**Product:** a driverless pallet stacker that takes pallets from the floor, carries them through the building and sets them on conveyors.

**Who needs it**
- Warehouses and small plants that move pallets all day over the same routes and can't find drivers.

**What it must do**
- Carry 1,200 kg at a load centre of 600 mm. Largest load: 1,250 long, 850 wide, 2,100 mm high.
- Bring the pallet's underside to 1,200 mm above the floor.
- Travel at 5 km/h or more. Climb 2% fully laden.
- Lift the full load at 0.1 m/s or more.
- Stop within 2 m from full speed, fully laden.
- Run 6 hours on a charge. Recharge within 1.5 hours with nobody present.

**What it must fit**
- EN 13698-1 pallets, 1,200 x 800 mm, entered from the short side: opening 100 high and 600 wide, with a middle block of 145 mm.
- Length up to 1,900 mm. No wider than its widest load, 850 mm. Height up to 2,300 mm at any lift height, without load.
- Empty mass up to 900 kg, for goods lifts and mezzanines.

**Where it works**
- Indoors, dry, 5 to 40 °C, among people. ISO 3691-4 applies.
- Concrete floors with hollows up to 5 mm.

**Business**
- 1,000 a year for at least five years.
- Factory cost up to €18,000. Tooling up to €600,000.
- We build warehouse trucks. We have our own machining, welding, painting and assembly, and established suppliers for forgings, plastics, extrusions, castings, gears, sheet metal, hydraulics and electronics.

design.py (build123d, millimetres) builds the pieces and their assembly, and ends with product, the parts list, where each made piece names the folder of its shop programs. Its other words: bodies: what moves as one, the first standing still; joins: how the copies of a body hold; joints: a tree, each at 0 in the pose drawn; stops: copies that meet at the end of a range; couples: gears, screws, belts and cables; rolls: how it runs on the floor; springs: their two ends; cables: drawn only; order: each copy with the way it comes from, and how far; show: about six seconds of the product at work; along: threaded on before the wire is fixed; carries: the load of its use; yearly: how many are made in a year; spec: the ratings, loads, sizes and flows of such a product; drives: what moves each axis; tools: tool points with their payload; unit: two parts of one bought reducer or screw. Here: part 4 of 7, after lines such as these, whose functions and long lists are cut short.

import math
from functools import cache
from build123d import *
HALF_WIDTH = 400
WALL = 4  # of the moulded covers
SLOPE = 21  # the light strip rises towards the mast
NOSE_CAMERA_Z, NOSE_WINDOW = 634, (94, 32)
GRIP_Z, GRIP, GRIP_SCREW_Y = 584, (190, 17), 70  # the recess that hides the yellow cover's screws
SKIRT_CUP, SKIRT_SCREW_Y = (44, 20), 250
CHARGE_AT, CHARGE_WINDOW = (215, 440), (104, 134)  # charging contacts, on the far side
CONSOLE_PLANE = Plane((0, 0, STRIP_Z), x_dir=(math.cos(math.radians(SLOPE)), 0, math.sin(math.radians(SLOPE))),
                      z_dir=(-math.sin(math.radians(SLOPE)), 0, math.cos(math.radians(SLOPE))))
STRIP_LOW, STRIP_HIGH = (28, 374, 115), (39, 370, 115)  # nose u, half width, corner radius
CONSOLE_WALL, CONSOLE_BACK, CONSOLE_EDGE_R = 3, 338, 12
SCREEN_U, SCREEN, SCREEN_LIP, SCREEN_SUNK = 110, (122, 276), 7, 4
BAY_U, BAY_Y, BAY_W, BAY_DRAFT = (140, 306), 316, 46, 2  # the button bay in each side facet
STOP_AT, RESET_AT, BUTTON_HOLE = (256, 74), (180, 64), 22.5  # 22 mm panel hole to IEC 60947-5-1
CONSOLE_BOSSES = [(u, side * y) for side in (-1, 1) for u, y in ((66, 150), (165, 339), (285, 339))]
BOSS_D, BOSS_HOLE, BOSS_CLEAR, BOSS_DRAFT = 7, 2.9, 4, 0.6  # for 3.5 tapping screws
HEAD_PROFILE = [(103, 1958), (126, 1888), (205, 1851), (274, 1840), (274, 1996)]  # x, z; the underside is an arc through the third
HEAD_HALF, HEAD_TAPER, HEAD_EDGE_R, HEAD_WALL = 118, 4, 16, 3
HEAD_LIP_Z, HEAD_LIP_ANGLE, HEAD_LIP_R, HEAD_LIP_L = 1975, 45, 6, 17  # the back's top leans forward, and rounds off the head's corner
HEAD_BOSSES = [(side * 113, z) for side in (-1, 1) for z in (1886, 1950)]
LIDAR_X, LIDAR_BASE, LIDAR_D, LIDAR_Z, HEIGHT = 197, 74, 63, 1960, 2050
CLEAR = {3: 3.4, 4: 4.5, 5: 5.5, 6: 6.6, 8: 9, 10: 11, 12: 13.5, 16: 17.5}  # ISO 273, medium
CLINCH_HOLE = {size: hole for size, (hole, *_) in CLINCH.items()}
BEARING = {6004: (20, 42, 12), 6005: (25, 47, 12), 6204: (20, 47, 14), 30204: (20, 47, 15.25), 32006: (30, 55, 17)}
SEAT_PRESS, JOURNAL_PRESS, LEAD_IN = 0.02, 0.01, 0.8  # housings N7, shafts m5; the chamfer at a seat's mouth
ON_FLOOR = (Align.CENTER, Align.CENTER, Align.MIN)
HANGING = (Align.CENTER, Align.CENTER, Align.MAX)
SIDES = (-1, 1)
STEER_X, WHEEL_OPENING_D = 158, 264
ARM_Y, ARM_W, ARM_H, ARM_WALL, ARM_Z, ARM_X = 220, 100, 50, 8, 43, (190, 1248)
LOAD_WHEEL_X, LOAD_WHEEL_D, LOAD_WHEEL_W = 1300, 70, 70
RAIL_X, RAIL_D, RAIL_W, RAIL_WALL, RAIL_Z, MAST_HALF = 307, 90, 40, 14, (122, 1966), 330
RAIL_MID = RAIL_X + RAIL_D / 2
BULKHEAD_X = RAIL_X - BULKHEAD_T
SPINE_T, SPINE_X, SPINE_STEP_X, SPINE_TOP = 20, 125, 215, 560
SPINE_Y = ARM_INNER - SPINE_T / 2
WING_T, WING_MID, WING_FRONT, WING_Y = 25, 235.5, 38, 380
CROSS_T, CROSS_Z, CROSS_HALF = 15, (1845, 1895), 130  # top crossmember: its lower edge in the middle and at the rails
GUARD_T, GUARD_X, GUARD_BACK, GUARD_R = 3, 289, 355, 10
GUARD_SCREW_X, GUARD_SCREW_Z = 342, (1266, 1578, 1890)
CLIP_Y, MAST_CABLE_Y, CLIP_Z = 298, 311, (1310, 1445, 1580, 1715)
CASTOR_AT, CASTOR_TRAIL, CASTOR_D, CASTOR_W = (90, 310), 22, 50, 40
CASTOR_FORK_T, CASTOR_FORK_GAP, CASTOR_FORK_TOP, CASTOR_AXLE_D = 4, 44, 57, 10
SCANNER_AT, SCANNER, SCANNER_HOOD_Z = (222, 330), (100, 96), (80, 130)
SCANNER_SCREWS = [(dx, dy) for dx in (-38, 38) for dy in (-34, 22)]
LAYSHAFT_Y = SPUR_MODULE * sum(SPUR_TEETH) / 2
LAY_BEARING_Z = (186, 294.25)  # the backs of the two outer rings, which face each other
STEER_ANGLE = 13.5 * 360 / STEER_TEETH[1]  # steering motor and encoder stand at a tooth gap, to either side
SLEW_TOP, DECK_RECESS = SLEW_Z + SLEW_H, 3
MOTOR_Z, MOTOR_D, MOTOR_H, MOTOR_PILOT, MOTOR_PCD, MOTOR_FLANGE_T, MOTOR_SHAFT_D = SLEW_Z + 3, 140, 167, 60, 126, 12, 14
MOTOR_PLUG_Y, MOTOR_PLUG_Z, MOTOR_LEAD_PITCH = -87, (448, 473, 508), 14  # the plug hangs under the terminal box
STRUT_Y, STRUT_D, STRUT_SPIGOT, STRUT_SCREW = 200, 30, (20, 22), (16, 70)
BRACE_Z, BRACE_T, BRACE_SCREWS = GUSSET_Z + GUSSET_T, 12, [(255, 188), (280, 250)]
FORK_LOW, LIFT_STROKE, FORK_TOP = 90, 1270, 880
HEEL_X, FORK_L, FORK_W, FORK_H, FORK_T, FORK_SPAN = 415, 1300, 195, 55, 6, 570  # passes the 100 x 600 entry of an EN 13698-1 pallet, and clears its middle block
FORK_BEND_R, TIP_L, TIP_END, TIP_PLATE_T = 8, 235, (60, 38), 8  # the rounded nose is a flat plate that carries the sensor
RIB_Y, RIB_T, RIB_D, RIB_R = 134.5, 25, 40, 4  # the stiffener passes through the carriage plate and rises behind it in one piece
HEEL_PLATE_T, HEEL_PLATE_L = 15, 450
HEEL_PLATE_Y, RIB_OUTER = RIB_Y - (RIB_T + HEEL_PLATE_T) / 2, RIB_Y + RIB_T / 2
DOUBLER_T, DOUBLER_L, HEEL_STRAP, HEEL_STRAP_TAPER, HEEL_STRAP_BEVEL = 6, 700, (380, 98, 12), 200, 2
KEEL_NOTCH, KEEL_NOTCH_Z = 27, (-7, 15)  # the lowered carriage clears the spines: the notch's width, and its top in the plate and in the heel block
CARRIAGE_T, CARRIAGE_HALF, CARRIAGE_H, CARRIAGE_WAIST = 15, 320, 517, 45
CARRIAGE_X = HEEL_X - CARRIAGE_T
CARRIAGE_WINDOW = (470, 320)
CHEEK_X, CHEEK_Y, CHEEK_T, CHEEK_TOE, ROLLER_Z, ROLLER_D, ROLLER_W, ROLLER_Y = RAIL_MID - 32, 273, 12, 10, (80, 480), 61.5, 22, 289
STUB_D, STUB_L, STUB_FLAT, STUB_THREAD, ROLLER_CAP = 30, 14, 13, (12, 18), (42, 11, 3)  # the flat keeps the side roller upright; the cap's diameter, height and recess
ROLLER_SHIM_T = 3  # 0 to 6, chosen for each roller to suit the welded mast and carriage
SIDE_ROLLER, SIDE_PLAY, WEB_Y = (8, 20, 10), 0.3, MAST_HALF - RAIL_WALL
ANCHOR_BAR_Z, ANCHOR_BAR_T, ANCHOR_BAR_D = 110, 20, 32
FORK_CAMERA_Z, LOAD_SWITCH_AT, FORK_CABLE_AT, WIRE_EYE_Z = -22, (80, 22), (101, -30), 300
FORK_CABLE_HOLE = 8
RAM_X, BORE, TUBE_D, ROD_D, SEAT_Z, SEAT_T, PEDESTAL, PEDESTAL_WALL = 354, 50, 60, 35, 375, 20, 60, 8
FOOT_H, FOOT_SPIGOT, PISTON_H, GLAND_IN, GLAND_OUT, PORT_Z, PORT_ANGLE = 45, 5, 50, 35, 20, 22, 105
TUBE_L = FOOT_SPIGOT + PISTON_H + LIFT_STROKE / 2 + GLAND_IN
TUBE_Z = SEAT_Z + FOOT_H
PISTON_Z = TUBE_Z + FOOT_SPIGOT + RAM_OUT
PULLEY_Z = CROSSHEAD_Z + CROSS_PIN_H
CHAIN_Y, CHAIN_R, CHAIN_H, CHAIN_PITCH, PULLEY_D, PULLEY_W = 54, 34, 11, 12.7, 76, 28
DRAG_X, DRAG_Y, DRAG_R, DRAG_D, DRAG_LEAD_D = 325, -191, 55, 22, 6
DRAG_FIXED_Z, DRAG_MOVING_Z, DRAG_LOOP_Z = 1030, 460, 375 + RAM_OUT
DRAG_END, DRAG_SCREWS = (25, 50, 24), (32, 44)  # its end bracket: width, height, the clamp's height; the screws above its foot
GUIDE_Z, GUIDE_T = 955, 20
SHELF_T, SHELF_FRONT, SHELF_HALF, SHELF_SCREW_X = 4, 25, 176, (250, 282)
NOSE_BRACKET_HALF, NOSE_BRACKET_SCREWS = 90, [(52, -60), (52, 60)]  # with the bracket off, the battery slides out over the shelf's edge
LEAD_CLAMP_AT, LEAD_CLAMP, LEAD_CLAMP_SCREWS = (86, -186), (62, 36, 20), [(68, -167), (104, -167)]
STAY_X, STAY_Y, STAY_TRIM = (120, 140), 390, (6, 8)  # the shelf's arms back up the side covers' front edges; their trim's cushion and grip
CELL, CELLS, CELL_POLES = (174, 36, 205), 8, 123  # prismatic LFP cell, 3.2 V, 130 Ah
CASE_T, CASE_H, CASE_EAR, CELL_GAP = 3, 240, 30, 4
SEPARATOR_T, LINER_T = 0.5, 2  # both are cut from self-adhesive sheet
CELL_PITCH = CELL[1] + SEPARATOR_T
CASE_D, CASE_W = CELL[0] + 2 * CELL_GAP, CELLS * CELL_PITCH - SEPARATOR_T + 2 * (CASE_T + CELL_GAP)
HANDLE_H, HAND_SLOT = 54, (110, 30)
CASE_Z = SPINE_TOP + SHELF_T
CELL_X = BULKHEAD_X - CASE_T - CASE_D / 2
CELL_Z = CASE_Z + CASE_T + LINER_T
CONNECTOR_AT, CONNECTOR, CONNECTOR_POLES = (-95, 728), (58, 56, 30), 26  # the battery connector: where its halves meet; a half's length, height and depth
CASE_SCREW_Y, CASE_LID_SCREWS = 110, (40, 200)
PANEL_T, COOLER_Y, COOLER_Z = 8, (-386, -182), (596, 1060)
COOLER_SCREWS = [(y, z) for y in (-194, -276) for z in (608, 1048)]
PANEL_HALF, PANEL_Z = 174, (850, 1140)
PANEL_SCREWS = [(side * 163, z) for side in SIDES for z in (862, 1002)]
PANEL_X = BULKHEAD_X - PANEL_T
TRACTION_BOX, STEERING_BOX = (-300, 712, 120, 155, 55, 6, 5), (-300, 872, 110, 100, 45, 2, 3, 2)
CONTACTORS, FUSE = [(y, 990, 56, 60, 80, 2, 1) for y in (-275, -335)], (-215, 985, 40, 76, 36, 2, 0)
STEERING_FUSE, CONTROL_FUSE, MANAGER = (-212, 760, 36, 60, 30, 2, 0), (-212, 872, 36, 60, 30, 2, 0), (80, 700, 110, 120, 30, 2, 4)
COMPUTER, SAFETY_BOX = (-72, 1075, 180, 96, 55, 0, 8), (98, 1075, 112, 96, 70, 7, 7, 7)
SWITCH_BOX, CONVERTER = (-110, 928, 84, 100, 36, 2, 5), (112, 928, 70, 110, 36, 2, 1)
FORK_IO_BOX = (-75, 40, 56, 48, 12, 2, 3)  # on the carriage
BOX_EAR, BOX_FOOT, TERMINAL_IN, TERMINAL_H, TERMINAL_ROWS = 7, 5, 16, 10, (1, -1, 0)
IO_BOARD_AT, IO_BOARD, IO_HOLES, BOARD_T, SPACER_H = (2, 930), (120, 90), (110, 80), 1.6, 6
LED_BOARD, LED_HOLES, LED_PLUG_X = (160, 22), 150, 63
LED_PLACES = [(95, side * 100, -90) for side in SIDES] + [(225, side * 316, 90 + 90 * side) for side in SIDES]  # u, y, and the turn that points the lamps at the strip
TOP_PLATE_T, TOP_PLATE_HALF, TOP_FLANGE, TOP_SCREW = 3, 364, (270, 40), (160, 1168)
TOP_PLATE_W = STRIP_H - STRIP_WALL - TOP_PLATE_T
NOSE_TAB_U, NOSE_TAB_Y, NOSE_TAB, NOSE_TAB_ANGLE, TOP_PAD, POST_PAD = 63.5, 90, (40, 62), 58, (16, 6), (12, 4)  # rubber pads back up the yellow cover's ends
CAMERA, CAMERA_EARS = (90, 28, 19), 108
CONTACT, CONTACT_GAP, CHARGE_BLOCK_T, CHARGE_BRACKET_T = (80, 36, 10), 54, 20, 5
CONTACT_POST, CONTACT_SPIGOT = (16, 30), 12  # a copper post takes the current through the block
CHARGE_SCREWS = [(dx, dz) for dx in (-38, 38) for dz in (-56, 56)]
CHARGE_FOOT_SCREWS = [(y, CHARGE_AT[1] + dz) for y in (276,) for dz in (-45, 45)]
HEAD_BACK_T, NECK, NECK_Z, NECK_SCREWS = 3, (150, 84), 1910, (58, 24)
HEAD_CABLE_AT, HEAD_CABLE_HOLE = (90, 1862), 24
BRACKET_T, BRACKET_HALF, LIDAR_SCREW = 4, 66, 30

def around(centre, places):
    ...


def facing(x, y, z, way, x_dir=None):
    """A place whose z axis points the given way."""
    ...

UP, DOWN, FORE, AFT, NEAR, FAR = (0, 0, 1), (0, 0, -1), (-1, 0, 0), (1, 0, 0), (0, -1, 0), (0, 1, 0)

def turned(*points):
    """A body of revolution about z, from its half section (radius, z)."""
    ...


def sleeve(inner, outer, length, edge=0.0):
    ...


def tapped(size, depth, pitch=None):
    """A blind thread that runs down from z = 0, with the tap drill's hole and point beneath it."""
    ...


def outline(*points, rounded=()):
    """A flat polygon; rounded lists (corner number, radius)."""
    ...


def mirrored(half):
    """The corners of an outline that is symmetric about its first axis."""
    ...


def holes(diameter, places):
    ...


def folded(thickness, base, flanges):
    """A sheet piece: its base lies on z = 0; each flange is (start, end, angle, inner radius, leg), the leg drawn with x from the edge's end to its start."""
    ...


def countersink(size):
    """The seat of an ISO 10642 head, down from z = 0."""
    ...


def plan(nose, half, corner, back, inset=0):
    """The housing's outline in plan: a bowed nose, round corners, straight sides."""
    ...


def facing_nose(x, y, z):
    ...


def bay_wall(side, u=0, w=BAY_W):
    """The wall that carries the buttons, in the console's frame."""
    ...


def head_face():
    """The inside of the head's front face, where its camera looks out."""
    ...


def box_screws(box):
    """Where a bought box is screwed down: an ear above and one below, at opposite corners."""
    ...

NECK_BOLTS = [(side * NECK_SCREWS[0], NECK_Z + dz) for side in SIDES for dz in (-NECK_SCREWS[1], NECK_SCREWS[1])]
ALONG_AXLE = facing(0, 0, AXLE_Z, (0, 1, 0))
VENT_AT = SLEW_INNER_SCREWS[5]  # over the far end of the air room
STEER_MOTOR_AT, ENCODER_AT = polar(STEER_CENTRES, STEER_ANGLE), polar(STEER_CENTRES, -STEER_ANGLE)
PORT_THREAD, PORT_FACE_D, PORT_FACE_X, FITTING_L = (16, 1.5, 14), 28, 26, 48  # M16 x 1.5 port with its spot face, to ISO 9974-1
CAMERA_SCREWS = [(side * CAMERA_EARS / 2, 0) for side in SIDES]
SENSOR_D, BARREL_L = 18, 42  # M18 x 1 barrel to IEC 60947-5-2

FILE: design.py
def make_carriage_plate():
    """Drawn as seen from the forks: x across the truck, y up."""
    edge, notch, inner = CHEEK_Y + CHEEK_T, RIB_OUTER + KEEL_NOTCH, HEEL_PLATE_Y - HEEL_PLATE_T / 2 - 0.2
    arch = ARM_Z + ARM_H / 2 - FORK_LOW  # lowered, it rests on the arms
    half = [(CARRIAGE_H, CARRIAGE_HALF), (CARRIAGE_WAIST, CARRIAGE_HALF), (CARRIAGE_WAIST - 20, edge), (-FORK_H, edge), (-FORK_H, CHEEK_Y), (arch, CHEEK_Y), (arch, notch), (KEEL_NOTCH_Z[0], notch), (KEEL_NOTCH_Z[0], RIB_OUTER),
            (RIB_R - FORK_T, RIB_OUTER), (RIB_R - FORK_T, inner), (-FORK_H, inner)]  # stiffener and heel plate pass through
    window_low = ANCHOR_BAR_Z + ANCHOR_BAR_T
    with BuildPart() as plate:
        with BuildSketch():
            add(outline(*[(y, z) for z, y in mirrored(half)], rounded=[(j, r) for k, r in ((0, 50), (1, 10), (5, 3), (7, 6)) for j in (k, -1 - k)]))
            with Locations((0, window_low + CARRIAGE_WINDOW[1] / 2)):
                RectangleRounded(*CARRIAGE_WINDOW, 30, mode=Mode.SUBTRACT)
            with Locations((0, ANCHOR_BAR_Z - 16)):
                RectangleRounded(190, 30, 8, mode=Mode.SUBTRACT)  # room for the spanner at the chain anchors
            with Locations((0, FORK_CAMERA_Z)):
                RectangleRounded(CAMERA[0] + 2, CAMERA[1] + 2, 3, mode=Mode.SUBTRACT)
            add(holes(5, [*around((0, FORK_CAMERA_Z), CAMERA_SCREWS), *box_screws(FORK_IO_BOX)]), mode=Mode.SUBTRACT)
            add(holes(FORK_CABLE_HOLE, [(side * FORK_CABLE_AT[0], FORK_CABLE_AT[1]) for side in SIDES]), mode=Mode.SUBTRACT)
            add(holes(SENSOR_D, [LOAD_SWITCH_AT]), mode=Mode.SUBTRACT)
        extrude(amount=CARRIAGE_T)
    return plate.part


def stub_section(grow=0):
    with BuildSketch() as section:
        Circle(STUB_D / 2 + grow)
        with Locations((-STUB_FLAT - grow, 0)):
            Rectangle(STUB_D, STUB_D, align=(Align.MAX, Align.CENTER), mode=Mode.SUBTRACT)
    return section.sketch


def make_cheek():
    """Drawn in side view: x along the truck, y up. Its toe is slim, so that the fork's thin outer leg draws no more than its share of the heel's moment."""
    with BuildPart() as cheek:
        with BuildSketch():
            add(outline((CARRIAGE_X, -FORK_H), (CARRIAGE_X, CARRIAGE_H - 8), (CHEEK_X + 30, CARRIAGE_H), (CHEEK_X, CARRIAGE_H - 15), (CHEEK_X, ROLLER_Z[0] - 30), (CARRIAGE_X - CHEEK_TOE, -FORK_H), rounded=[(2, 20), (3, 20), (4, 40)]))
            with Locations(*[(RAIL_MID, z) for z in ROLLER_Z]):
                add(stub_section(0.1), mode=Mode.SUBTRACT)
            add(holes(6, [(RAIL_MID, WIRE_EYE_Z)]), mode=Mode.SUBTRACT)
        extrude(amount=CHEEK_T)
    return cheek.part


CABLE_POST_X = 2 * DRAG_X - RAIL_X


def make_cable_post():
    """Carries the energy chain's moving end; it stands on z = 0, the carriage plate, y up"""
    length = CARRIAGE_X - CABLE_POST_X
    with BuildPart() as post:
        Box(*DRAG_END[:2], length, align=(Align.CENTER, Align.MIN, Align.MIN))
        with Locations(*[(0, y, length) for y in DRAG_SCREWS]):
            add(tapped(5, 12), mode=Mode.SUBTRACT)
    return post.part


def make_heel_block():
    """Backs the outer part of the fork's width, and hands its moment from the stiffener to the cheek; the step clears the lower roller's screw. Drawn as seen from the forks"""
    low, notch, step_y, step_z = -FORK_T - HEEL_STRAP[2], RIB_OUTER + KEEL_NOTCH, CHEEK_Y - 53, ROLLER_Z[0] - ROLLER_CAP[0] / 2 - 3
    with BuildPart() as block:
        with BuildSketch():
            add(outline((RIB_OUTER, KEEL_NOTCH_Z[1]), (notch, KEEL_NOTCH_Z[1]), (notch, low), (CHEEK_Y, low), (CHEEK_Y, step_z), (step_y, step_z), (step_y, ANCHOR_BAR_Z), (RIB_OUTER, ANCHOR_BAR_Z), rounded=[(1, 6), (5, 10)]))
        extrude(amount=RIB_D)
    return block.part


def make_anchor_bar():
    """Ties a stiffener to its cheek, and takes a chain's anchor."""
    with BuildPart() as bar:
        with BuildSketch():
            add(outline((CARRIAGE_X, 38), (CARRIAGE_X, CHEEK_Y), (CARRIAGE_X - RIB_D, CHEEK_Y), (CARRIAGE_X - RIB_D, HEEL_PLATE_Y - 15), (CARRIAGE_X - ANCHOR_BAR_D, 70), (CARRIAGE_X - ANCHOR_BAR_D, 38), rounded=[(5, 8)]))
            add(holes(CLEAR[12], [(RAM_X + CHAIN_R, CHAIN_Y)]), mode=Mode.SUBTRACT)
        extrude(amount=ANCHOR_BAR_T)
    return bar.part


SIDE_ROLLER_AT = facing(0, 0, WEB_Y - SIDE_PLAY - SIDE_ROLLER[1] / 2 - ROLLER_Y, AFT)


STUB_SHOULDER = CHEEK_Y + CHEEK_T + ROLLER_SHIM_T - ROLLER_Y


def make_roller_stub():
    """The body of a combined roller, with its screw-on stub and the side roller's pin; z = 0 where its outer ring begins."""
    end, (size, depth) = WEB_Y - 2 - ROLLER_Y, STUB_THREAD
    pin, outside, width = SIDE_ROLLER
    with BuildPart() as stub:
        with BuildSketch(Plane.XY.offset(STUB_SHOULDER)):
            add(stub_section())
        extrude(amount=-STUB_L)
        chamfer(stub.faces().sort_by(Axis.Z)[0].edges(), LEAD_IN)
        add(turned((0, STUB_SHOULDER), (23, STUB_SHOULDER), (23, -0.1), (21, -0.1), (21, ROLLER_W + 0.1), (23, ROLLER_W + 0.1), (23, end - 1), (22, end), (0, end)))
        with Locations((0, 0, STUB_SHOULDER - STUB_L)):
            Cylinder(size / 2, depth, align=ON_FLOOR, mode=Mode.SUBTRACT)
        with Locations(SIDE_ROLLER_AT):
            Cylinder(outside / 2 + 0.5, width + 0.2, mode=Mode.SUBTRACT)
            Cylinder(pin / 2, width + 2)
    return stub.part


def make_roller_cap():
    """Its rim bears on z = 0, the cheek; the recess takes the stub's end when the shims are thin."""
    (outside, height, recess), bore, mouth = ROLLER_CAP, CLEAR[STUB_THREAD[0]] / 2, STUB_D / 2 + 0.5
    return turned((mouth, 0), (outside / 2, 0), (outside / 2, height - 1), (outside / 2 - 1, height), (bore, height), (bore, recess), (mouth, recess))


def make_roller_outer():
    return sleeve(42.1, ROLLER_D, ROLLER_W, 2)


def make_side_roller():
    pin, outside, width = SIDE_ROLLER
    return turned((pin / 2 + 0.04, -width / 2), (outside / 2 - 1, -width / 2), (outside / 2, 1 - width / 2), (outside / 2, width / 2 - 1), (outside / 2 - 1, width / 2), (pin / 2 + 0.04, width / 2))


CHANNEL_L = FORK_L - TIP_L


def fork_blank():
    """Its back lies flat, the underside on z = 0, from the heel at x = 0."""
    half, leg = FORK_W / 2 - FORK_T - FORK_BEND_R, FORK_H - FORK_T - FORK_BEND_R
    wall = outline((0, 0), (CHANNEL_L, 0), (CHANNEL_L, leg), (0, leg))
    return FORK_T, outline(*mirrored([(0, half), (CHANNEL_L, half)])), [(*[(CHANNEL_L, side * half), (0, side * half)][::side], -90, FORK_BEND_R, wall) for side in SIDES]


def make_fork():
    return folded(*fork_blank())


def fork_tip_blank():
    """Tapers in plan and in height, from the fork's end at x = 0."""
    bend, length = FORK_T + FORK_BEND_R, TIP_L - TIP_PLATE_T
    wide, narrow = FORK_W / 2 - bend, TIP_END[0] / 2 - bend
    short = length - bend * (wide - narrow) / length  # the legs' outer corners end on the nose plate
    edge, flanges = math.hypot(short, wide - narrow), []
    for side in SIDES:
        heights = [FORK_H - bend, TIP_END[1] - bend][::side]
        leg = outline((0, 0), (edge, 0), (edge, heights[1]), (0, heights[0]))
        flanges.append((*[(short, side * narrow), (0, side * wide)][::side], -90, FORK_BEND_R, leg))
    return FORK_T, outline(*mirrored([(0, wide), (short, narrow), (length, narrow)])), flanges


def make_fork_tip():
    return folded(*fork_tip_blank())


TIP_SENSOR_Z = -21


def make_tip_plate():
    with BuildPart() as plate:
        with BuildSketch():
            with Locations((0, -TIP_END[1] / 2)):
                RectangleRounded(*TIP_END, FORK_T + FORK_BEND_R)
            add(holes(SENSOR_D, [(0, TIP_SENSOR_Z)]), mode=Mode.SUBTRACT)
        extrude(amount=TIP_PLATE_T)
    return plate.part


def fork_web(thickness, length, end_h, taper_x):
    """Drawn in side view, from the heel at x = 0; it hangs from y = 0. Its upright leg bears on the back of the carriage plate."""
    depth, back, top = FORK_H - FORK_T, -CARRIAGE_T - RIB_D, ANCHOR_BAR_Z + FORK_T
    with BuildPart() as web:
        with BuildSketch():
            add(outline((-CARRIAGE_T, 0), (length, 0), (length, -end_h), (taper_x, -depth), (back, -depth), (back, top), (-CARRIAGE_T, top), rounded=[(0, RIB_R), (4, 15)]))
        extrude(amount=thickness)
    return web.part


def make_fork_stiffener():
    return fork_web(RIB_T, CHANNEL_L - 60, 25, CHANNEL_L / 2)


def make_heel_plate():
    """Doubles the stiffener round the heel, where the moment is largest"""
    return fork_web(HEEL_PLATE_T, HEEL_PLATE_L, 15, HEEL_PLATE_L - 150)


def make_heel_strap():
    """Lines the fork's back over the support arm, from the heel at x = 0, and ties it to the doubler. The heel's weld goes through both, and its toe is ground"""
    length, width, thickness = HEEL_STRAP
    with BuildPart() as strap:
        with BuildSketch():
            add(outline(*mirrored([(0, width / 2), (length - HEEL_STRAP_TAPER, width / 2), (length, 12)]), rounded=[(2, 10), (3, 10)]))
        extrude(amount=thickness)
        for side in SIDES:  # the bevel clears the fork's bend
            split(bisect_by=Plane((0, side * (width / 2 - HEEL_STRAP_BEVEL), thickness), z_dir=(0, side, 1)), keep=Keep.BOTTOM)
    return strap.part


def make_fork_doubler():
    """Lines the outer leg, between it and the support arm; drawn like the stiffener"""
    height = FORK_H - FORK_T - FORK_BEND_R
    with BuildPart() as doubler:
        with BuildSketch():
            add(outline((0, 0), (DOUBLER_L, 0), (DOUBLER_L, -15), (DOUBLER_L - 100, -height), (0, -height)))
        extrude(amount=DOUBLER_T)
    return doubler.part


def make_barrel_sensor():
    """M18 x 1; its face lies on z = 0, its lead leaves at the far end."""
    return turned((0, 0), (SENSOR_D / 2, 0), (SENSOR_D / 2, -32), (5, -34), (5, -BARREL_L), (0, -BARREL_L))


# ================================================================ battery and electrics
def make_shelf():
    """x and y as in the truck."""
    front, shoulder = SHELF_FRONT + 2 * SHELF_T + 2, LEAD_CLAMP_AT[0] - LEAD_CLAMP[0] / 2
    with BuildPart() as shelf:
        with BuildSketch():
            add(outline(*mirrored([(front, SHELF_HALF - 30), (shoulder, SHELF_HALF), (STAY_X[0], SHELF_HALF), (STAY_X[0], STAY_Y), (STAY_X[1], STAY_Y), (STAY_X[1], SHELF_HALF), (BULKHEAD_X - 1, SHELF_HALF)]),
                        rounded=[(0, 20), (13, 20), (2, 4), (11, 4), (5, 4), (8, 4)]))
            add(holes(CLEAR[8], [(x, side * SPINE_Y) for x in SHELF_SCREW_X for side in SIDES]), mode=Mode.SUBTRACT)
            add(holes(5, LEAD_CLAMP_SCREWS), mode=Mode.SUBTRACT)
            add(holes(CLEAR[5], NOSE_BRACKET_SCREWS), mode=Mode.SUBTRACT)
        extrude(amount=SHELF_T)
        with Locations(*[(x, y, SHELF_T) for x, y in NOSE_BRACKET_SCREWS]):
            add(countersink(5), mode=Mode.SUBTRACT)
    return shelf.part


def nose_bracket_blank():
    """Its foot lies flat under the shelf, x and y as in the truck; the leg carries the nose camera and the yellow cover."""
    t, half = SHELF_T, NOSE_BRACKET_HALF
    edge, low = SHELF_FRONT + 2 * t, SPINE_TOP + t
    with BuildSketch() as foot:
        add(outline(*mirrored([(edge, half), (NOSE_BRACKET_SCREWS[0][0] + 18, half)]), rounded=[(1, 8), (2, 8)]))
        add(holes(CLINCH_HOLE[5], NOSE_BRACKET_SCREWS), mode=Mode.SUBTRACT)
    with BuildSketch() as leg:
        add(outline((0, 0), (2 * half, 0), (2 * half, NOSE_CAMERA_Z + 22 - low), (0, NOSE_CAMERA_Z + 22 - low), rounded=[(2, 10), (3, 10)]))
        add(holes(CLINCH_HOLE[6], [(half + side * GRIP_SCREW_Y, GRIP_Z - low) for side in SIDES]), mode=Mode.SUBTRACT)
        add(holes(CLINCH_HOLE[5], around((half, NOSE_CAMERA_Z - low), CAMERA_SCREWS)), mode=Mode.SUBTRACT)
        add(holes(16, [(half, NOSE_CAMERA_Z - low)]), mode=Mode.SUBTRACT)
    return t, foot.sketch, [((edge, half), (edge, -half), 90, t, leg.sketch)]


def make_nose_bracket():
    return folded(*nose_bracket_blank())


MOTOR_LEADS = [((k - 1.5) * MOTOR_LEAD_PITCH, diameter) for k, diameter in enumerate((8, 8, 8, 6))]  # three phases, and brake with encoder: x from the middle, diameter


def make_lead_clamp():
    """Grips the steered motor's four leads at the frame's end of their loop; it stands on z = 0."""
    with BuildPart() as clamp:
        with BuildSketch():
            with Locations((0, LEAD_CLAMP[1] / 2 - 10)):
                RectangleRounded(*LEAD_CLAMP[:2], 3)
            for x, diameter in MOTOR_LEADS:
                add(holes(diameter + 0.4, [(x, 0)]), mode=Mode.SUBTRACT)
            add(holes(CLEAR[5], around((-LEAD_CLAMP_AT[0], -LEAD_CLAMP_AT[1]), LEAD_CLAMP_SCREWS)), mode=Mode.SUBTRACT)
        extrude(amount=LEAD_CLAMP[2])
    return clamp.part


def make_stay_trim():
    """A length of edge trim; the arm's end bears on z = 0."""
    (cushion, grip), length = STAY_TRIM, STAY_X[1] - STAY_X[0]
    with BuildPart() as trim:
        with Locations((0, 0, -grip)):
            Box(length, SHELF_T + 5, grip + cushion, align=ON_FLOOR)
        fillet(trim.edges().filter_by(Axis.X).group_by(Axis.Z)[-1], 3)
        Box(length, SHELF_T, grip, align=HANGING, mode=Mode.SUBTRACT)
    return trim.part


LID_SCREW_IN = 14


def battery_case_blank():
    """Its back lies flat, x across the truck and y up from the shelf; the floor and the ends, which rise into handles, fold towards the nose."""
    t, bend = CASE_T, 2 * CASE_T
    half, depth = CASE_W / 2 - bend, CASE_D - bend
    with BuildSketch() as back:
        add(outline(*[(y, z) for z, y in mirrored([(bend, half - 3), (bend + 3, half - 3), (bend + 3, half), (CASE_H, half), (CASE_H + CASE_EAR, half - 15)])]))
        add(holes(CLEAR[8], [(side * CASE_SCREW_Y, CASE_H + CASE_EAR / 2) for side in SIDES]), mode=Mode.SUBTRACT)
    flanges = [((3 - half, bend), (half - 3, bend), 90, t, outline((0, 0), (2 * half - 6, 0), (2 * half - 6, depth), (0, depth)))]
    for side in SIDES:
        along = lambda z: CASE_H - z if side > 0 else z - bend - 3
        with BuildSketch() as end:
            corners = [(bend + 3, 0), (CASE_H, 0), (CASE_H, 26), (CASE_H + HANDLE_H, 34), (CASE_H + HANDLE_H, depth), (bend + 3, depth)]
            add(outline(*[(along(z), y) for z, y in corners], rounded=[(2, 6), (3, 15), (4, 15)]))
            with Locations((along(CASE_H + HANDLE_H - 15 - HAND_SLOT[1] / 2), (34 + depth) / 2)):
                SlotOverall(*HAND_SLOT, rotation=90, mode=Mode.SUBTRACT)
            add(holes(CLINCH_HOLE[4], [(along(z), depth - LID_SCREW_IN) for z in CASE_LID_SCREWS]), mode=Mode.SUBTRACT)
        flanges.append((*[(side * half, bend + 3), (side * half, CASE_H)][::side], 90, t, end.sketch))
    return t, back.sketch, flanges


def make_battery_case():
    return folded(*battery_case_blank())


CELL_Y = [(k - (CELLS - 1) / 2) * CELL_PITCH for k in range(CELLS)]
POLE_X = [CELL_X + side * CELL_POLES / 2 for side in SIDES]
POLE_Z = CELL_Z + CELL[2] + 5
LUG_X = POLE_X[1] - 16
LID_HOLES, LID_HOLE_D = [(LUG_X, CELL_Y[0]), (LUG_X, CELL_Y[-1]), (CELL_X, 0)], 28
CONNECTOR_SCREWS = [(CONNECTOR_AT[0] + dy, CONNECTOR_AT[1] + CONNECTOR[1] / 2 + 10) for dy in (10, CONNECTOR[0] - 10)]


def battery_lid_blank():
    """Its front lies flat, x across the truck and y up from the shelf; the top and two laps fold towards the mast."""
    t, bend = CASE_T, 2 * CASE_T
    half, top, low = CASE_W / 2 - t, CASE_H - t, 7
    front_x = BULKHEAD_X - CASE_D - 2 * t
    depth = CASE_D - t - 1
    with BuildSketch() as face:
        add(outline(*[(y, z) for z, y in mirrored([(low, half), (top - 3, half), (top - 3, half - 3), (top, half - 3)])]))
        add(holes(CLINCH_HOLE[5], [(y, z - CASE_Z) for y, z in (*box_screws(MANAGER), *CONNECTOR_SCREWS)]), mode=Mode.SUBTRACT)
    with BuildSketch() as roof:
        add(outline((0, 0), (2 * half - 6, 0), (2 * half - 6, depth), (0, depth)))
        add(holes(LID_HOLE_D, [(half - 3 + y, x - front_x - bend) for x, y in LID_HOLES]), mode=Mode.SUBTRACT)
    flanges = [((half - 3, top), (3 - half, top), 90, t, roof.sketch)]
    for side in SIDES:
        along = lambda z: top - 3 - z if side > 0 else z - low
        with BuildSketch() as lap:
            add(outline((0, 0), (top - 3 - low, 0), (top - 3 - low, 25), (0, 25), rounded=[(2, 4), (3, 4)]))
            add(holes(CLEAR[4], [(along(z), LID_SCREW_IN) for z in CASE_LID_SCREWS]), mode=Mode.SUBTRACT)
        flanges.append((*[(side * half, low), (side * half, top - 3)][::side], 90, t, lap.sketch))
    return t, face.sketch, flanges


def make_battery_lid():
    return folded(*battery_lid_blank())


def make_cell():
    with BuildPart() as cell:
        with BuildSketch():
            RectangleRounded(CELL[0], CELL[1], 3)
        extrude(amount=CELL[2])
        with Locations(*[(side * CELL_POLES / 2, 0, CELL[2]) for side in SIDES]):
            Cylinder(9, 5, align=ON_FLOOR)
        with Locations(*[(side * CELL_POLES / 2, 0, CELL[2] + 5) for side in SIDES]):
            Cylinder(6 / 2, 11, align=HANGING, mode=Mode.SUBTRACT)
    return cell.part


SEPARATOR, LINER, SHEET_R = (CELL[0], CELL[2]), (CELL[0] + 2, CASE_W - 2 * CASE_T - 1), 3


def insulator(size, thickness):
    with BuildPart() as sheet:
        with BuildSketch():
            RectangleRounded(*size, SHEET_R)
        extrude(amount=thickness)
    return sheet.part


def make_cell_separator():
    return insulator(SEPARATOR, SEPARATOR_T)


def make_floor_liner():
    return insulator(LINER, LINER_T)


BUS_T = 3


def make_bus_bar():
    """Copper foils, welded solid at the ends; the bow between them gives as the cells swell."""
    half, bow = CELL_PITCH / 2 + 11, 7
    with BuildPart() as bar:
        with BuildSketch(Plane.YZ):
            Rectangle(2 * half, BUS_T, align=(Align.CENTER, Align.MIN))
            with Locations((0, -1)):
                Circle(bow + BUS_T)
                Circle(bow, mode=Mode.SUBTRACT)
            Rectangle(2 * half, 2 * bow, align=(Align.CENTER, Align.MAX), mode=Mode.SUBTRACT)
        extrude(amount=11, both=True)
        extrude(holes(CLEAR[6], [(0, side * CELL_PITCH / 2) for side in SIDES]), BUS_T, mode=Mode.SUBTRACT)
    return bar.part


def make_connector_socket():
    """The battery's half, screwed to the lid, which lies on z = 0; x runs from the joint towards the plug, y up."""
    length, height, depth = CONNECTOR
    with BuildPart() as socket:
        with BuildSketch():
            with Locations((-length / 2, 10)):
                RectangleRounded(length, height + 20, 3)
            add(holes(CLEAR[5], [(CONNECTOR_AT[0] - y, z - CONNECTOR_AT[1]) for y, z in CONNECTOR_SCREWS]), mode=Mode.SUBTRACT)
        extrude(amount=BOX_FOOT)
        Box(length, height, depth, align=(Align.MAX, Align.CENTER, Align.MIN))
        with Locations((0, 0, depth / 2)):
            Box(25, height - 8, depth - 8, align=(Align.MAX, Align.CENTER, Align.CENTER), mode=Mode.SUBTRACT)
    return socket.part


def make_connector_plug():
    """The truck's half, with its pull handle."""
    length, height, depth = CONNECTOR
    with BuildPart() as plug:
        with Locations((0, 0, depth / 2)):
            Box(length - 10, height, depth - 1, align=(Align.MIN, Align.CENTER, Align.CENTER))
            Box(24, height - 8.2, depth - 8.2, align=(Align.MAX, Align.CENTER, Align.CENTER))
        with BuildSketch(Plane.YZ.offset(length / 2 - 10)):
            with Locations((0, depth + 12)):
                RectangleRounded(height, 40, 8)
                RectangleRounded(height - 14, 24, 4, mode=Mode.SUBTRACT)
        extrude(amount=12)
    return plug.part


def make_cable_lug():
    with BuildPart() as lug:
        with BuildSketch():
            SlotCenterPoint((-8, 0), (0, 0), 16)
            Circle(CLEAR[6] / 2, mode=Mode.SUBTRACT)
        extrude(amount=BUS_T)
        with Locations((LUG_X - POLE_X[1], 0, 0)):
            Cylinder(6, 14, align=ON_FLOOR)
    return lug.part


def make_foam(size):
    """Self-adhesive on z = 0."""
    with BuildPart() as foam:
        Box(*size, align=ON_FLOOR)
    return foam.part


def make_box(box):
    """A bought unit on a foot with two ears; x across the truck, y up. Its studs and sockets stand in rows on its face."""
    y, z, width, height, depth, *counts = box
    with BuildPart() as unit:
        with BuildSketch():
            RectangleRounded(width, height + 4 * BOX_EAR, 4)
            add(holes(CLEAR[5], [(y - sy, sz - z) for sy, sz in box_screws(box)]), mode=Mode.SUBTRACT)
        extrude(amount=BOX_FOOT)
        with BuildSketch():
            RectangleRounded(width, height, 5)
        extrude(amount=depth)
        for count, row in zip(counts, TERMINAL_ROWS):
            if count:
                with Locations((0, row * (height / 2 - TERMINAL_IN), depth)), GridLocations(width / count, 0, count, 1):
                    Cylinder(6.5, TERMINAL_H, align=ON_FLOOR)
    return unit.part


def mounting_plate(y0, y1, z0, z1, thickness, screws, boxes, board=()):
    """Drawn as seen from the forks: x across the truck, y up."""
    with BuildPart() as plate:
        with BuildSketch():
            with Locations(((y0 + y1) / 2, (z0 + z1) / 2)):
                RectangleRounded(y1 - y0, z1 - z0, 8)
            add(holes(CLEAR[6], screws), mode=Mode.SUBTRACT)
            add(holes(5, [at for box in boxes for at in box_screws(box)]), mode=Mode.SUBTRACT)
            if board:
                add(holes(3, board), mode=Mode.SUBTRACT)
        extrude(amount=thickness)
    return plate.part


COOLED_BOXES, PANEL_BOXES = (TRACTION_BOX, STEERING_BOX, *CONTACTORS, FUSE, STEERING_FUSE, CONTROL_FUSE), (COMPUTER, SAFETY_BOX, SWITCH_BOX, CONVERTER)
IO_SCREWS = [(a * IO_HOLES[0] / 2, b * IO_HOLES[1] / 2) for a in SIDES for b in SIDES]


def make_cooling_plate():
    return mounting_plate(*COOLER_Y, *COOLER_Z, PANEL_T, COOLER_SCREWS, COOLED_BOXES)


def make_electronics_plate():
    return mounting_plate(-PANEL_HALF, PANEL_HALF, *PANEL_Z, PANEL_T, PANEL_SCREWS, PANEL_BOXES, around(IO_BOARD_AT, IO_SCREWS))


def bare_board(size, screws):
    with BuildPart() as board:
        with BuildSketch():
            Rectangle(*size)
            add(holes(3.2, screws), mode=Mode.SUBTRACT)
        extrude(amount=BOARD_T)
    return board.part


LED_SCREWS = [(side * LED_HOLES / 2, 0) for side in SIDES]


def make_distribution_board():
    return bare_board(IO_BOARD, IO_SCREWS)


def make_led_board():
    return bare_board(LED_BOARD, LED_SCREWS)


def make_remote():
    with BuildPart() as remote:
        with BuildSketch():
            RectangleRounded(62, 150, 14)
        extrude(amount=30)
        fillet(remote.edges().group_by(Axis.Z)[-1], 6)
        with Locations((0, 0, 30)), GridLocations(24, 26, 2, 4):
            Cylinder(7, 2, align=ON_FLOOR)
    return remote.part


CHARGE_BLOCK = (CHARGE_WINDOW[0] - 4, CHARGE_WINDOW[1] - 4)
CHARGE_FACE = HALF_WIDTH - CONTACT[2] - CHARGE_BLOCK_T
CONTACT_SCREWS = [(dx, side * CONTACT_GAP / 2) for dx in (-20, 20) for side in SIDES]
CONTACT_POSTS = [(0, side * CONTACT_GAP / 2) for side in SIDES]


def charge_bracket_blank():
    """Its face lies flat, x along the truck and y up about the contacts' middle; the foot folds inwards along the bulkhead."""
    t, half = CHARGE_BRACKET_T, CHARGE_BLOCK[1] / 2
    edge, start = BULKHEAD_X - CHARGE_AT[0] - 2 * t, CHARGE_FACE - 2 * t
    with BuildSketch() as face:
        add(outline(*mirrored([(-CHARGE_BLOCK[0] / 2, half), (edge, half)]), rounded=[(0, 6), (3, 6)]))
        RectangleRounded(72, 86, 8, mode=Mode.SUBTRACT)
        add(holes(5, CHARGE_SCREWS), mode=Mode.SUBTRACT)
    with BuildSketch() as foot:
        reach = start - CHARGE_FOOT_SCREWS[0][0]
        add(outline((0, 0), (2 * half, 0), (2 * half, reach + 12), (0, reach + 12), rounded=[(2, 6), (3, 6)]))
        add(holes(CLEAR[6], [(half + z - CHARGE_AT[1], reach) for _, z in CHARGE_FOOT_SCREWS]), mode=Mode.SUBTRACT)
    return t, face.sketch, [((edge, -half), (edge, half), 90, t, foot.sketch)]


def make_charge_bracket():
    return folded(*charge_bracket_blank())


def make_charge_block():
    with BuildPart() as block:
        with BuildSketch():
            RectangleRounded(*CHARGE_BLOCK, 6)
            add(holes(CLEAR[5], CHARGE_SCREWS), mode=Mode.SUBTRACT)
            add(holes(CLEAR[6], CONTACT_SCREWS), mode=Mode.SUBTRACT)
            add(holes(CONTACT_POST[0] + 0.5, CONTACT_POSTS), mode=Mode.SUBTRACT)
        extrude(amount=CHARGE_BLOCK_T)
    return block.part


def make_charge_contact():
    with BuildPart() as contact:
        with BuildSketch():
            RectangleRounded(*CONTACT[:2], 5)
            add(holes(6, [(-20, 0), (20, 0)]), mode=Mode.SUBTRACT)
            Circle(CONTACT_SPIGOT / 2, mode=Mode.SUBTRACT)
        extrude(amount=CONTACT[2])
    return contact.part

def make_contact_post():
    """Brazed into the contact, whose back lies on z = 0; the lead's lug is screwed to its end, copper on copper."""
    r, spigot, length, top = CONTACT_POST[0] / 2, CONTACT_SPIGOT / 2 - 0.03, CONTACT_POST[1], CONTACT[2] - 0.5
    with BuildPart() as post:
        add(turned((0, -length), (r - 0.5, -length), (r, 0.5 - length), (r, 0), (spigot, 0), (spigot, top - 0.5), (spigot - 0.5, top), (0, top)))
        with Locations(facing(0, 0, -length, DOWN)):
            add(tapped(6, 16), mode=Mode.SUBTRACT)
    return post.part


# ================================================================ sensors
def make_scanner_body():
    """Hangs from z = 0."""
    height = WING_MID - WING_T / 2 - SCANNER_HOOD_Z[1]
    with BuildPart() as body:
        with BuildSketch():
            RectangleRounded(*SCANNER, 16)
        extrude(amount=-height)
        with Locations(*SCANNER_SCREWS):
            Cylinder(5 / 2, 13, align=HANGING, mode=Mode.SUBTRACT)
    return body.part


def make_scanner_hood():
    height = SCANNER_HOOD_Z[1] - SCANNER_HOOD_Z[0]
    return turned((0, 0), (45, 0), (45, -8), (41, -10), (35, 4 - height), (31, -height), (0, -height))


def make_scanner_display():
    with BuildPart() as display:
        with BuildSketch():
            RectangleRounded(30, 20, 3)
        extrude(amount=1.5)
    return display.part


def make_camera():
    """3D camera with two ears; its back lies on z = 0."""
    with BuildPart() as camera:
        with BuildSketch():
            RectangleRounded(CAMERA_EARS + 14, CAMERA[1], 4)
            add(holes(CLEAR[5], CAMERA_SCREWS), mode=Mode.SUBTRACT)
        extrude(amount=BOX_FOOT)
        with BuildSketch():
            RectangleRounded(*CAMERA[:2], 4)
        extrude(amount=CAMERA[2])
        with Locations(*[(x, 0, CAMERA[2]) for x in (-28, -6, 28)]):
            Cylinder(6, 1, align=HANGING, mode=Mode.SUBTRACT)
    return camera.part


def make_load_camera():
    """Hangs behind the top crossmember and looks down on the load; its foot lies on z = 0, y up."""
    with BuildPart() as camera:
        with BuildSketch():
            with Locations((0, -15)):
                RectangleRounded(64, 80, 6)
            add(holes(CLEAR[5], [(-22, 15), (22, 15)]), mode=Mode.SUBTRACT)
        extrude(amount=BOX_FOOT)
        with BuildSketch(Plane.YZ):
            add(outline((0, 0), (0, 46), (-76, 46), (-98, 22), (-80, 0), rounded=[(2, 12), (3, 10), (4, 10)]))
        extrude(amount=30, both=True)
    return camera.part


LIDAR_SCREWS = [(a * LIDAR_SCREW, b * LIDAR_SCREW) for a in SIDES for b in SIDES]
LIDAR_WINDOW_Z = (2002, 2046)


def make_lidar_base():
    height = LIDAR_WINDOW_Z[0] - LIDAR_Z
    with BuildPart() as base:
        with BuildSketch():
            RectangleRounded(LIDAR_BASE, LIDAR_BASE, 6)
            add(holes(CLEAR[4], LIDAR_SCREWS), mode=Mode.SUBTRACT)
        extrude(amount=height - 8)
        Cylinder(LIDAR_D / 2 + 3, height, align=ON_FLOOR)
    return base.part


def make_lidar_window():
    return turned((0, 0), (LIDAR_D / 2, 0), (LIDAR_D / 2 - 2, LIDAR_WINDOW_Z[1] - LIDAR_WINDOW_Z[0]), (0, LIDAR_WINDOW_Z[1] - LIDAR_WINDOW_Z[0]))


def make_lidar_cap():
    height = HEIGHT - LIDAR_WINDOW_Z[1]
    return turned((0, 0), (LIDAR_D / 2, 0), (LIDAR_D / 2, height - 1), (LIDAR_D / 2 - 1, height), (0, height))


# ================================================================ sensor head
HEAD_BACK_X = HEAD_PROFILE[3][0] - HEAD_BACK_T
NECK_T = RAIL_X - CROSS_T - HEAD_PROFILE[3][0]
BRACKET_BOLTS = [(side * 34, NECK_Z + 14) for side in SIDES]


def head_back_blank():
    """Closes the shell; drawn as seen from the forks: x across the truck, y up."""
    low, edge = HEAD_PROFILE[3][1], [(HEAD_HALF, HEAD_LIP_Z), (-HEAD_HALF, HEAD_LIP_Z)]
    with BuildSketch() as back:
        add(outline((-HEAD_HALF, low), (HEAD_HALF, low), *edge, rounded=[(0, HEAD_EDGE_R), (1, HEAD_EDGE_R)]))
        add(holes(BOSS_CLEAR, HEAD_BOSSES), mode=Mode.SUBTRACT)
        add(holes(CLEAR[6], BRACKET_BOLTS), mode=Mode.SUBTRACT)
        add(holes(HEAD_CABLE_HOLE, [(side * HEAD_CABLE_AT[0], HEAD_CABLE_AT[1]) for side in SIDES]), mode=Mode.SUBTRACT)
    lip = outline((0, 0), (2 * HEAD_HALF, 0), (2 * HEAD_HALF, HEAD_LIP_L), (0, HEAD_LIP_L), rounded=[(k, HEAD_LIP_L - 1) for k in (2, 3)])
    return HEAD_BACK_T, back.sketch, [(*edge, -HEAD_LIP_ANGLE, HEAD_LIP_R, lip)]


def make_head_back():
    return folded(*head_back_blank())


def make_neck():
    """x across the truck, y up about its middle; z = 0 bears on the head."""
    with BuildPart() as neck:
        with BuildSketch():
            RectangleRounded(*NECK, 10)
            add(holes(8, [(y, z - NECK_Z) for y, z in NECK_BOLTS]), mode=Mode.SUBTRACT)
            add(holes(CLEAR[6], [(y, z - NECK_Z) for y, z in BRACKET_BOLTS]), mode=Mode.SUBTRACT)
        extrude(amount=NECK_T)
        with Locations(*[(y, z - NECK_Z, NECK_T) for y, z in BRACKET_BOLTS]):
            Cylinder(11 / 2, 10, align=HANGING, mode=Mode.SUBTRACT)
    return neck.part


def head_camera_seat():
    """The face of the bracket that the head's camera is screwed to."""
    return head_face().offset(-CAMERA[2] - 1)


def sensor_bracket_blank():
    """Its top lies flat, x and y as in the truck; the lidar stands on it, one leg goes to the neck, the other carries the camera."""
    t, half, seat = BRACKET_T, BRACKET_HALF, head_camera_seat()
    centre_z = LIDAR_Z - 2 * t
    normal = seat.z_dir
    front = seat.origin.X + (-2 * t - (centre_z - seat.origin.Z) * normal.Z) / normal.X
    reach = (seat.origin - Vector(front, 0, centre_z)).dot(-seat.y_dir)
    back = HEAD_BACK_X - 2 * t
    with BuildSketch() as top:
        add(outline(*mirrored([(front, half), (back, half)])))
        add(holes(4, around((LIDAR_X, 0), LIDAR_SCREWS)), mode=Mode.SUBTRACT)
        add(holes(24, [(LIDAR_X, 0)]), mode=Mode.SUBTRACT)
    with BuildSketch() as rear:
        add(outline((0, 0), (2 * half, 0), (2 * half, 48), (0, 48), rounded=[(2, 6), (3, 6)]))
        add(holes(CLINCH_HOLE[6], [(half + y, centre_z - z) for y, z in BRACKET_BOLTS]), mode=Mode.SUBTRACT)
    with BuildSketch() as nose:
        add(outline((0, 0), (2 * half, 0), (2 * half, reach + 17), (0, reach + 17), rounded=[(2, 6), (3, 6)]))
        add(holes(CLINCH_HOLE[5], around((half, reach), CAMERA_SCREWS)), mode=Mode.SUBTRACT)
        add(holes(14, [(half, reach)]), mode=Mode.SUBTRACT)
    angle = 90 + math.degrees(math.asin(-normal.Z))
    return t, top.sketch, [((back, -half), (back, half), -90, t, rear.sketch), ((front, half), (front, -half), -angle, t, nose.sketch)]


def make_sensor_bracket():
    return folded(*sensor_bracket_blank())


# ================================================================ console
NOSE_TAB_BENDS = [((NOSE_TAB_U, y + NOSE_TAB[0] / 2), (NOSE_TAB_U, y - NOSE_TAB[0] / 2), -NOSE_TAB_ANGLE, TOP_PLATE_T) for y in (-NOSE_TAB_Y, NOSE_TAB_Y)]


def led_place(u, y, turn):
    return Pos(u, y, 0) * Rot(0, 0, turn)


def top_plate_blank():
    """In the console's frame; its flange folds down along the bulkhead, its two tabs behind the yellow cover."""
    t, (half, depth) = TOP_PLATE_T, TOP_FLANGE
    slope = math.radians(SLOPE)
    edge = (BULKHEAD_X - 2 * t + (TOP_PLATE_W - t) * math.sin(slope)) / math.cos(slope)
    bend_z = CONSOLE_PLANE.from_local_coords((edge, 0, TOP_PLATE_W - t)).Z
    with BuildSketch() as deck:
        add(plan(STRIP_HIGH[0] + 4, TOP_PLATE_HALF, STRIP_HIGH[2] - 4, edge))
        with Locations(*[(edge, side * (half + 50)) for side in SIDES]):
            Rectangle(16, 100, mode=Mode.SUBTRACT)
        with Locations((0, -NOSE_TAB_Y), (0, NOSE_TAB_Y)):
            Rectangle(2 * NOSE_TAB_U, NOSE_TAB[0] + 10, mode=Mode.SUBTRACT)
        with Locations((205, 0)):
            RectangleRounded(170, 560, 20, mode=Mode.SUBTRACT)
        add(holes(BOSS_CLEAR, CONSOLE_BOSSES), mode=Mode.SUBTRACT)
        add(holes(3, [(led_place(*place) * Pos(*at)).position for place in LED_PLACES for at in LED_SCREWS]), mode=Mode.SUBTRACT)
    with BuildSketch() as leg:
        add(outline((0, 0), (2 * half, 0), (2 * half, depth), (0, depth), rounded=[(2, 6), (3, 6)]))
        add(holes(CLINCH_HOLE[6], [(half + side * TOP_SCREW[0], bend_z - TOP_SCREW[1]) for side in SIDES]), mode=Mode.SUBTRACT)
    tab = outline((0, 0), (NOSE_TAB[0], 0), NOSE_TAB, (0, NOSE_TAB[1]), rounded=[(2, 6), (3, 6)])
    return t, deck.sketch, [((edge, -half), (edge, half), -90 - SLOPE, t, leg.sketch), *((*bend, tab) for bend in NOSE_TAB_BENDS)]


def make_top_plate():
    return folded(*top_plate_blank())


BUTTON_PANEL_T, BUTTON_PANEL_R = 1.5, 3
BUTTON_PANEL = [(BAY_U[0] + 9, 1.5), (BAY_U[1] - 8, 1.5), (BAY_U[1] - 8, 50), (235, 48), (BAY_U[0] + 9, 29)]
BUTTON_PLACES = [(u, w - BAY_W) for u, w in (STOP_AT, RESET_AT)]


def make_button_panel():
    """Lines the button bay's wall; x as u in the console, y up from the bay's floor."""
    with BuildPart() as panel:
        with BuildSketch():
            add(outline(*BUTTON_PANEL, rounded=[(k, BUTTON_PANEL_R) for k in range(len(BUTTON_PANEL))]))
            add(holes(BUTTON_HOLE, BUTTON_PLACES), mode=Mode.SUBTRACT)
        extrude(amount=BUTTON_PANEL_T)
    return panel.part


BUTTON_GRIP = CONSOLE_WALL + BUTTON_PANEL_T


def make_button_body(collar):
    """22 mm; the collar seats on z = 0."""
    return turned((0, -14), (11, -14), (11, 0), (14.75, 0), (14.75, collar), (0, collar))


def make_button_contacts():
    """The contact block with its ring nut, which bears on z = 0."""
    with BuildPart() as block:
        Cylinder(14, 12, align=HANGING)
        with Locations((0, 0, -12)):
            Box(38, 20, 33, align=HANGING)
        Cylinder(22 / 2, 11, align=HANGING, mode=Mode.SUBTRACT)
    return block.part


def make_stop_head():
    return turned((0, 0), (9, 0), (9, 9), (19, 11), (20, 13), (20, 22), (17, 26), (8, 28), (0, 28))


def make_reset_head():
    return turned((0, 0), (13, 0), (13, 5), (11.5, 7), (0, 7.5))


KEY_BODY = 34


def make_key_switch():
    """16 mm, with the key drawn out; its bezel seats on z = 0."""
    with BuildPart() as switch:
        add(turned((0, -KEY_BODY), (7, -KEY_BODY), (7, -14), (8, -14), (8, 0), (11, 0), (11, 5), (9.5, 7), (6.5, 7), (6.5, 6), (0, 6)))
        with Locations((0, 0, 6)):
            Box(8, 1.6, 5, align=HANGING, mode=Mode.SUBTRACT)
    return switch.part


def make_screen():
    """Its cover glass lies on z = 0, the display hangs beneath."""
    with BuildPart() as screen:
        with BuildSketch():
            RectangleRounded(SCREEN[0] - 1, SCREEN[1] - 1, 6)
        extrude(amount=2.5)
        with BuildSketch():
            RectangleRounded(SCREEN[0] - 2 * SCREEN_LIP - 14, SCREEN[1] - 2 * SCREEN_LIP - 8, 3)
        extrude(amount=-18)
    return screen.part


# ================================================================ places
def out(side):
    return 0, side, 0


def side_view(y, x=0, z=0):
    """For a plate that is drawn in side view; it lies on the near side of y."""
    return facing(x, y, z, NEAR)


def either_side(z, thickness):
    """For a level plate whose near copy is the far one turned over."""
    return [Pos(0, 0, z + thickness) * OVER, Pos(0, 0, z)]


OVER = Rot(180, 0, 0)
DRIVE = Pos(STEER_X, 0, 0)
AXLE = DRIVE * ALONG_AXLE
LAYSHAFT = DRIVE * Pos(0, LAYSHAFT_Y, 0) * Rot(0, 0, 90)
MOTOR, ROTOR = DRIVE * Pos(0, 0, MOTOR_Z), DRIVE * Rot(0, 0, 90)
BRAKE_Z = MOTOR_Z + MOTOR_H
STRUTS = [Pos(STEER_X, side * STRUT_Y, 0) for side in SIDES]
STEM = DRIVE * Pos(*VENT_AT, SLEW_TOP)
BRACE_SEATS = [Pos(x, side * y, BRACE_Z + BRACE_T) for side in SIDES for x, y in BRACE_SCREWS]
CUPS = [LAYSHAFT * Pos(0, 0, z) * turn for z, turn in zip(LAY_BEARING_Z, (Pos(), OVER))]
STEER_MOTOR, ENCODER = DRIVE * Pos(*STEER_MOTOR_AT, 0), DRIVE * Pos(*ENCODER_AT, 0)
STEER_SHAFT, ENCODER_SHAFT = STEER_MOTOR * Rot(0, 0, 180 + STEER_ANGLE), ENCODER * Rot(0, 0, 180 - STEER_ANGLE)
LOAD_AXLES = [facing(LOAD_WHEEL_X, side * ARM_Y, LOAD_WHEEL_D / 2, FAR) for side in SIDES]
LOAD_BEARINGS = [axle * turn * Pos(0, 0, LOAD_WHEEL_W / 2 - BEARING[6004][2]) for axle in LOAD_AXLES for turn in (OVER, Pos())]
CASTORS = [Pos(CASTOR_AT[0], side * CASTOR_AT[1], 0) for side in SIDES]
CASTOR_AXLES = [castor * facing(CASTOR_TRAIL, 0, CASTOR_D / 2, FAR) for castor in CASTORS]
CASTOR_HALF = CASTOR_FORK_GAP / 2 + CASTOR_FORK_T
FOOT = Pos(RAM_X, 0, SEAT_Z) * Rot(0, 0, PORT_ANGLE)
PORT = FOOT * facing(PORT_FACE_X, 0, PORT_Z, AFT)
GLAND, PISTON, PIN = Pos(RAM_X, 0, TUBE_Z + TUBE_L), Pos(RAM_X, 0, PISTON_Z), facing(RAM_X, 0, PULLEY_Z, FAR)
CARRIAGE = Pos(0, 0, FORK_TOP)
ROLLERS = [CARRIAGE * facing(RAIL_MID, side * ROLLER_Y, z, out(side)) for side in SIDES for z in ROLLER_Z]
ROLLER_CAPS = [roller * facing(0, 0, CHEEK_Y - ROLLER_Y, DOWN) for roller in ROLLERS]
# The chains' anchors, the fixed pair first: x, y, the top of their plate, its thickness
ANCHORS = [(RAM_X + k * CHAIN_R, side * CHAIN_Y, top, t) for k, top, t in ((-1, GUIDE_Z + GUIDE_T, GUIDE_T), (1, FORK_TOP + ANCHOR_BAR_Z + ANCHOR_BAR_T, ANCHOR_BAR_T)) for side in SIDES]
SCANNERS = [Pos(SCANNER_AT[0], side * SCANNER_AT[1], 0) * Rot(0, 0, 90 - 90 * side) for side in SIDES]
LID_X = BULKHEAD_X - CASE_D - 2 * CASE_T
POLES = [(x, y) for y in CELL_Y for x in POLE_X]
CAMERAS = [facing_nose(SHELF_FRONT, 0, NOSE_CAMERA_Z).location, head_camera_seat().location, CARRIAGE * facing(CARRIAGE_X - BOX_FOOT, 0, FORK_CAMERA_Z, AFT)]
CLIPS = [facing(RAIL_X, side * CLIP_Y, z, FORE, out(side)) for side in SIDES for z in CLIP_Z]
DRAG_ENDS = [facing(RAIL_X, DRAG_Y - DRAG_R, DRAG_FIXED_Z, AFT), CARRIAGE * facing_nose(CABLE_POST_X, DRAG_Y + DRAG_R, DRAG_MOVING_Z).location]
IO_PLACE = facing_nose(PANEL_X, *IO_BOARD_AT).location
CHARGE = facing(CHARGE_AT[0], CHARGE_FACE, CHARGE_AT[1], FAR)
CONSOLE = CONSOLE_PLANE.location
LEDS = [CONSOLE * led_place(*place) * facing(0, 0, TOP_PLATE_W, DOWN) for place in LED_PLACES]
STOPS, RESETS = ([CONSOLE * bay_wall(side, *at).offset(BUTTON_PANEL_T).location for side in SIDES] for at in (STOP_AT, RESET_AT))
STOP_COLLAR, RESET_COLLAR = 8, 5
# Where a screw and its washer bear on plastic
GUARD_SEATS = [facing(GUARD_SCREW_X, side * (MAST_HALF + GUARD_T), z, out(side)) for side in SIDES for z in GUARD_SCREW_Z]
CONTACT_SEATS = [CHARGE * facing(x, y, 0, DOWN) for x, y in CONTACT_SCREWS]
POST_ENDS = [CHARGE * facing(x, y, CHARGE_BLOCK_T - CONTACT_POST[1], DOWN) for x, y in CONTACT_POSTS]
SKIRT_SEATS = [facing(WING_FRONT - WALL, side * SKIRT_SCREW_Y, WING_MID, FORE) for side in SIDES]
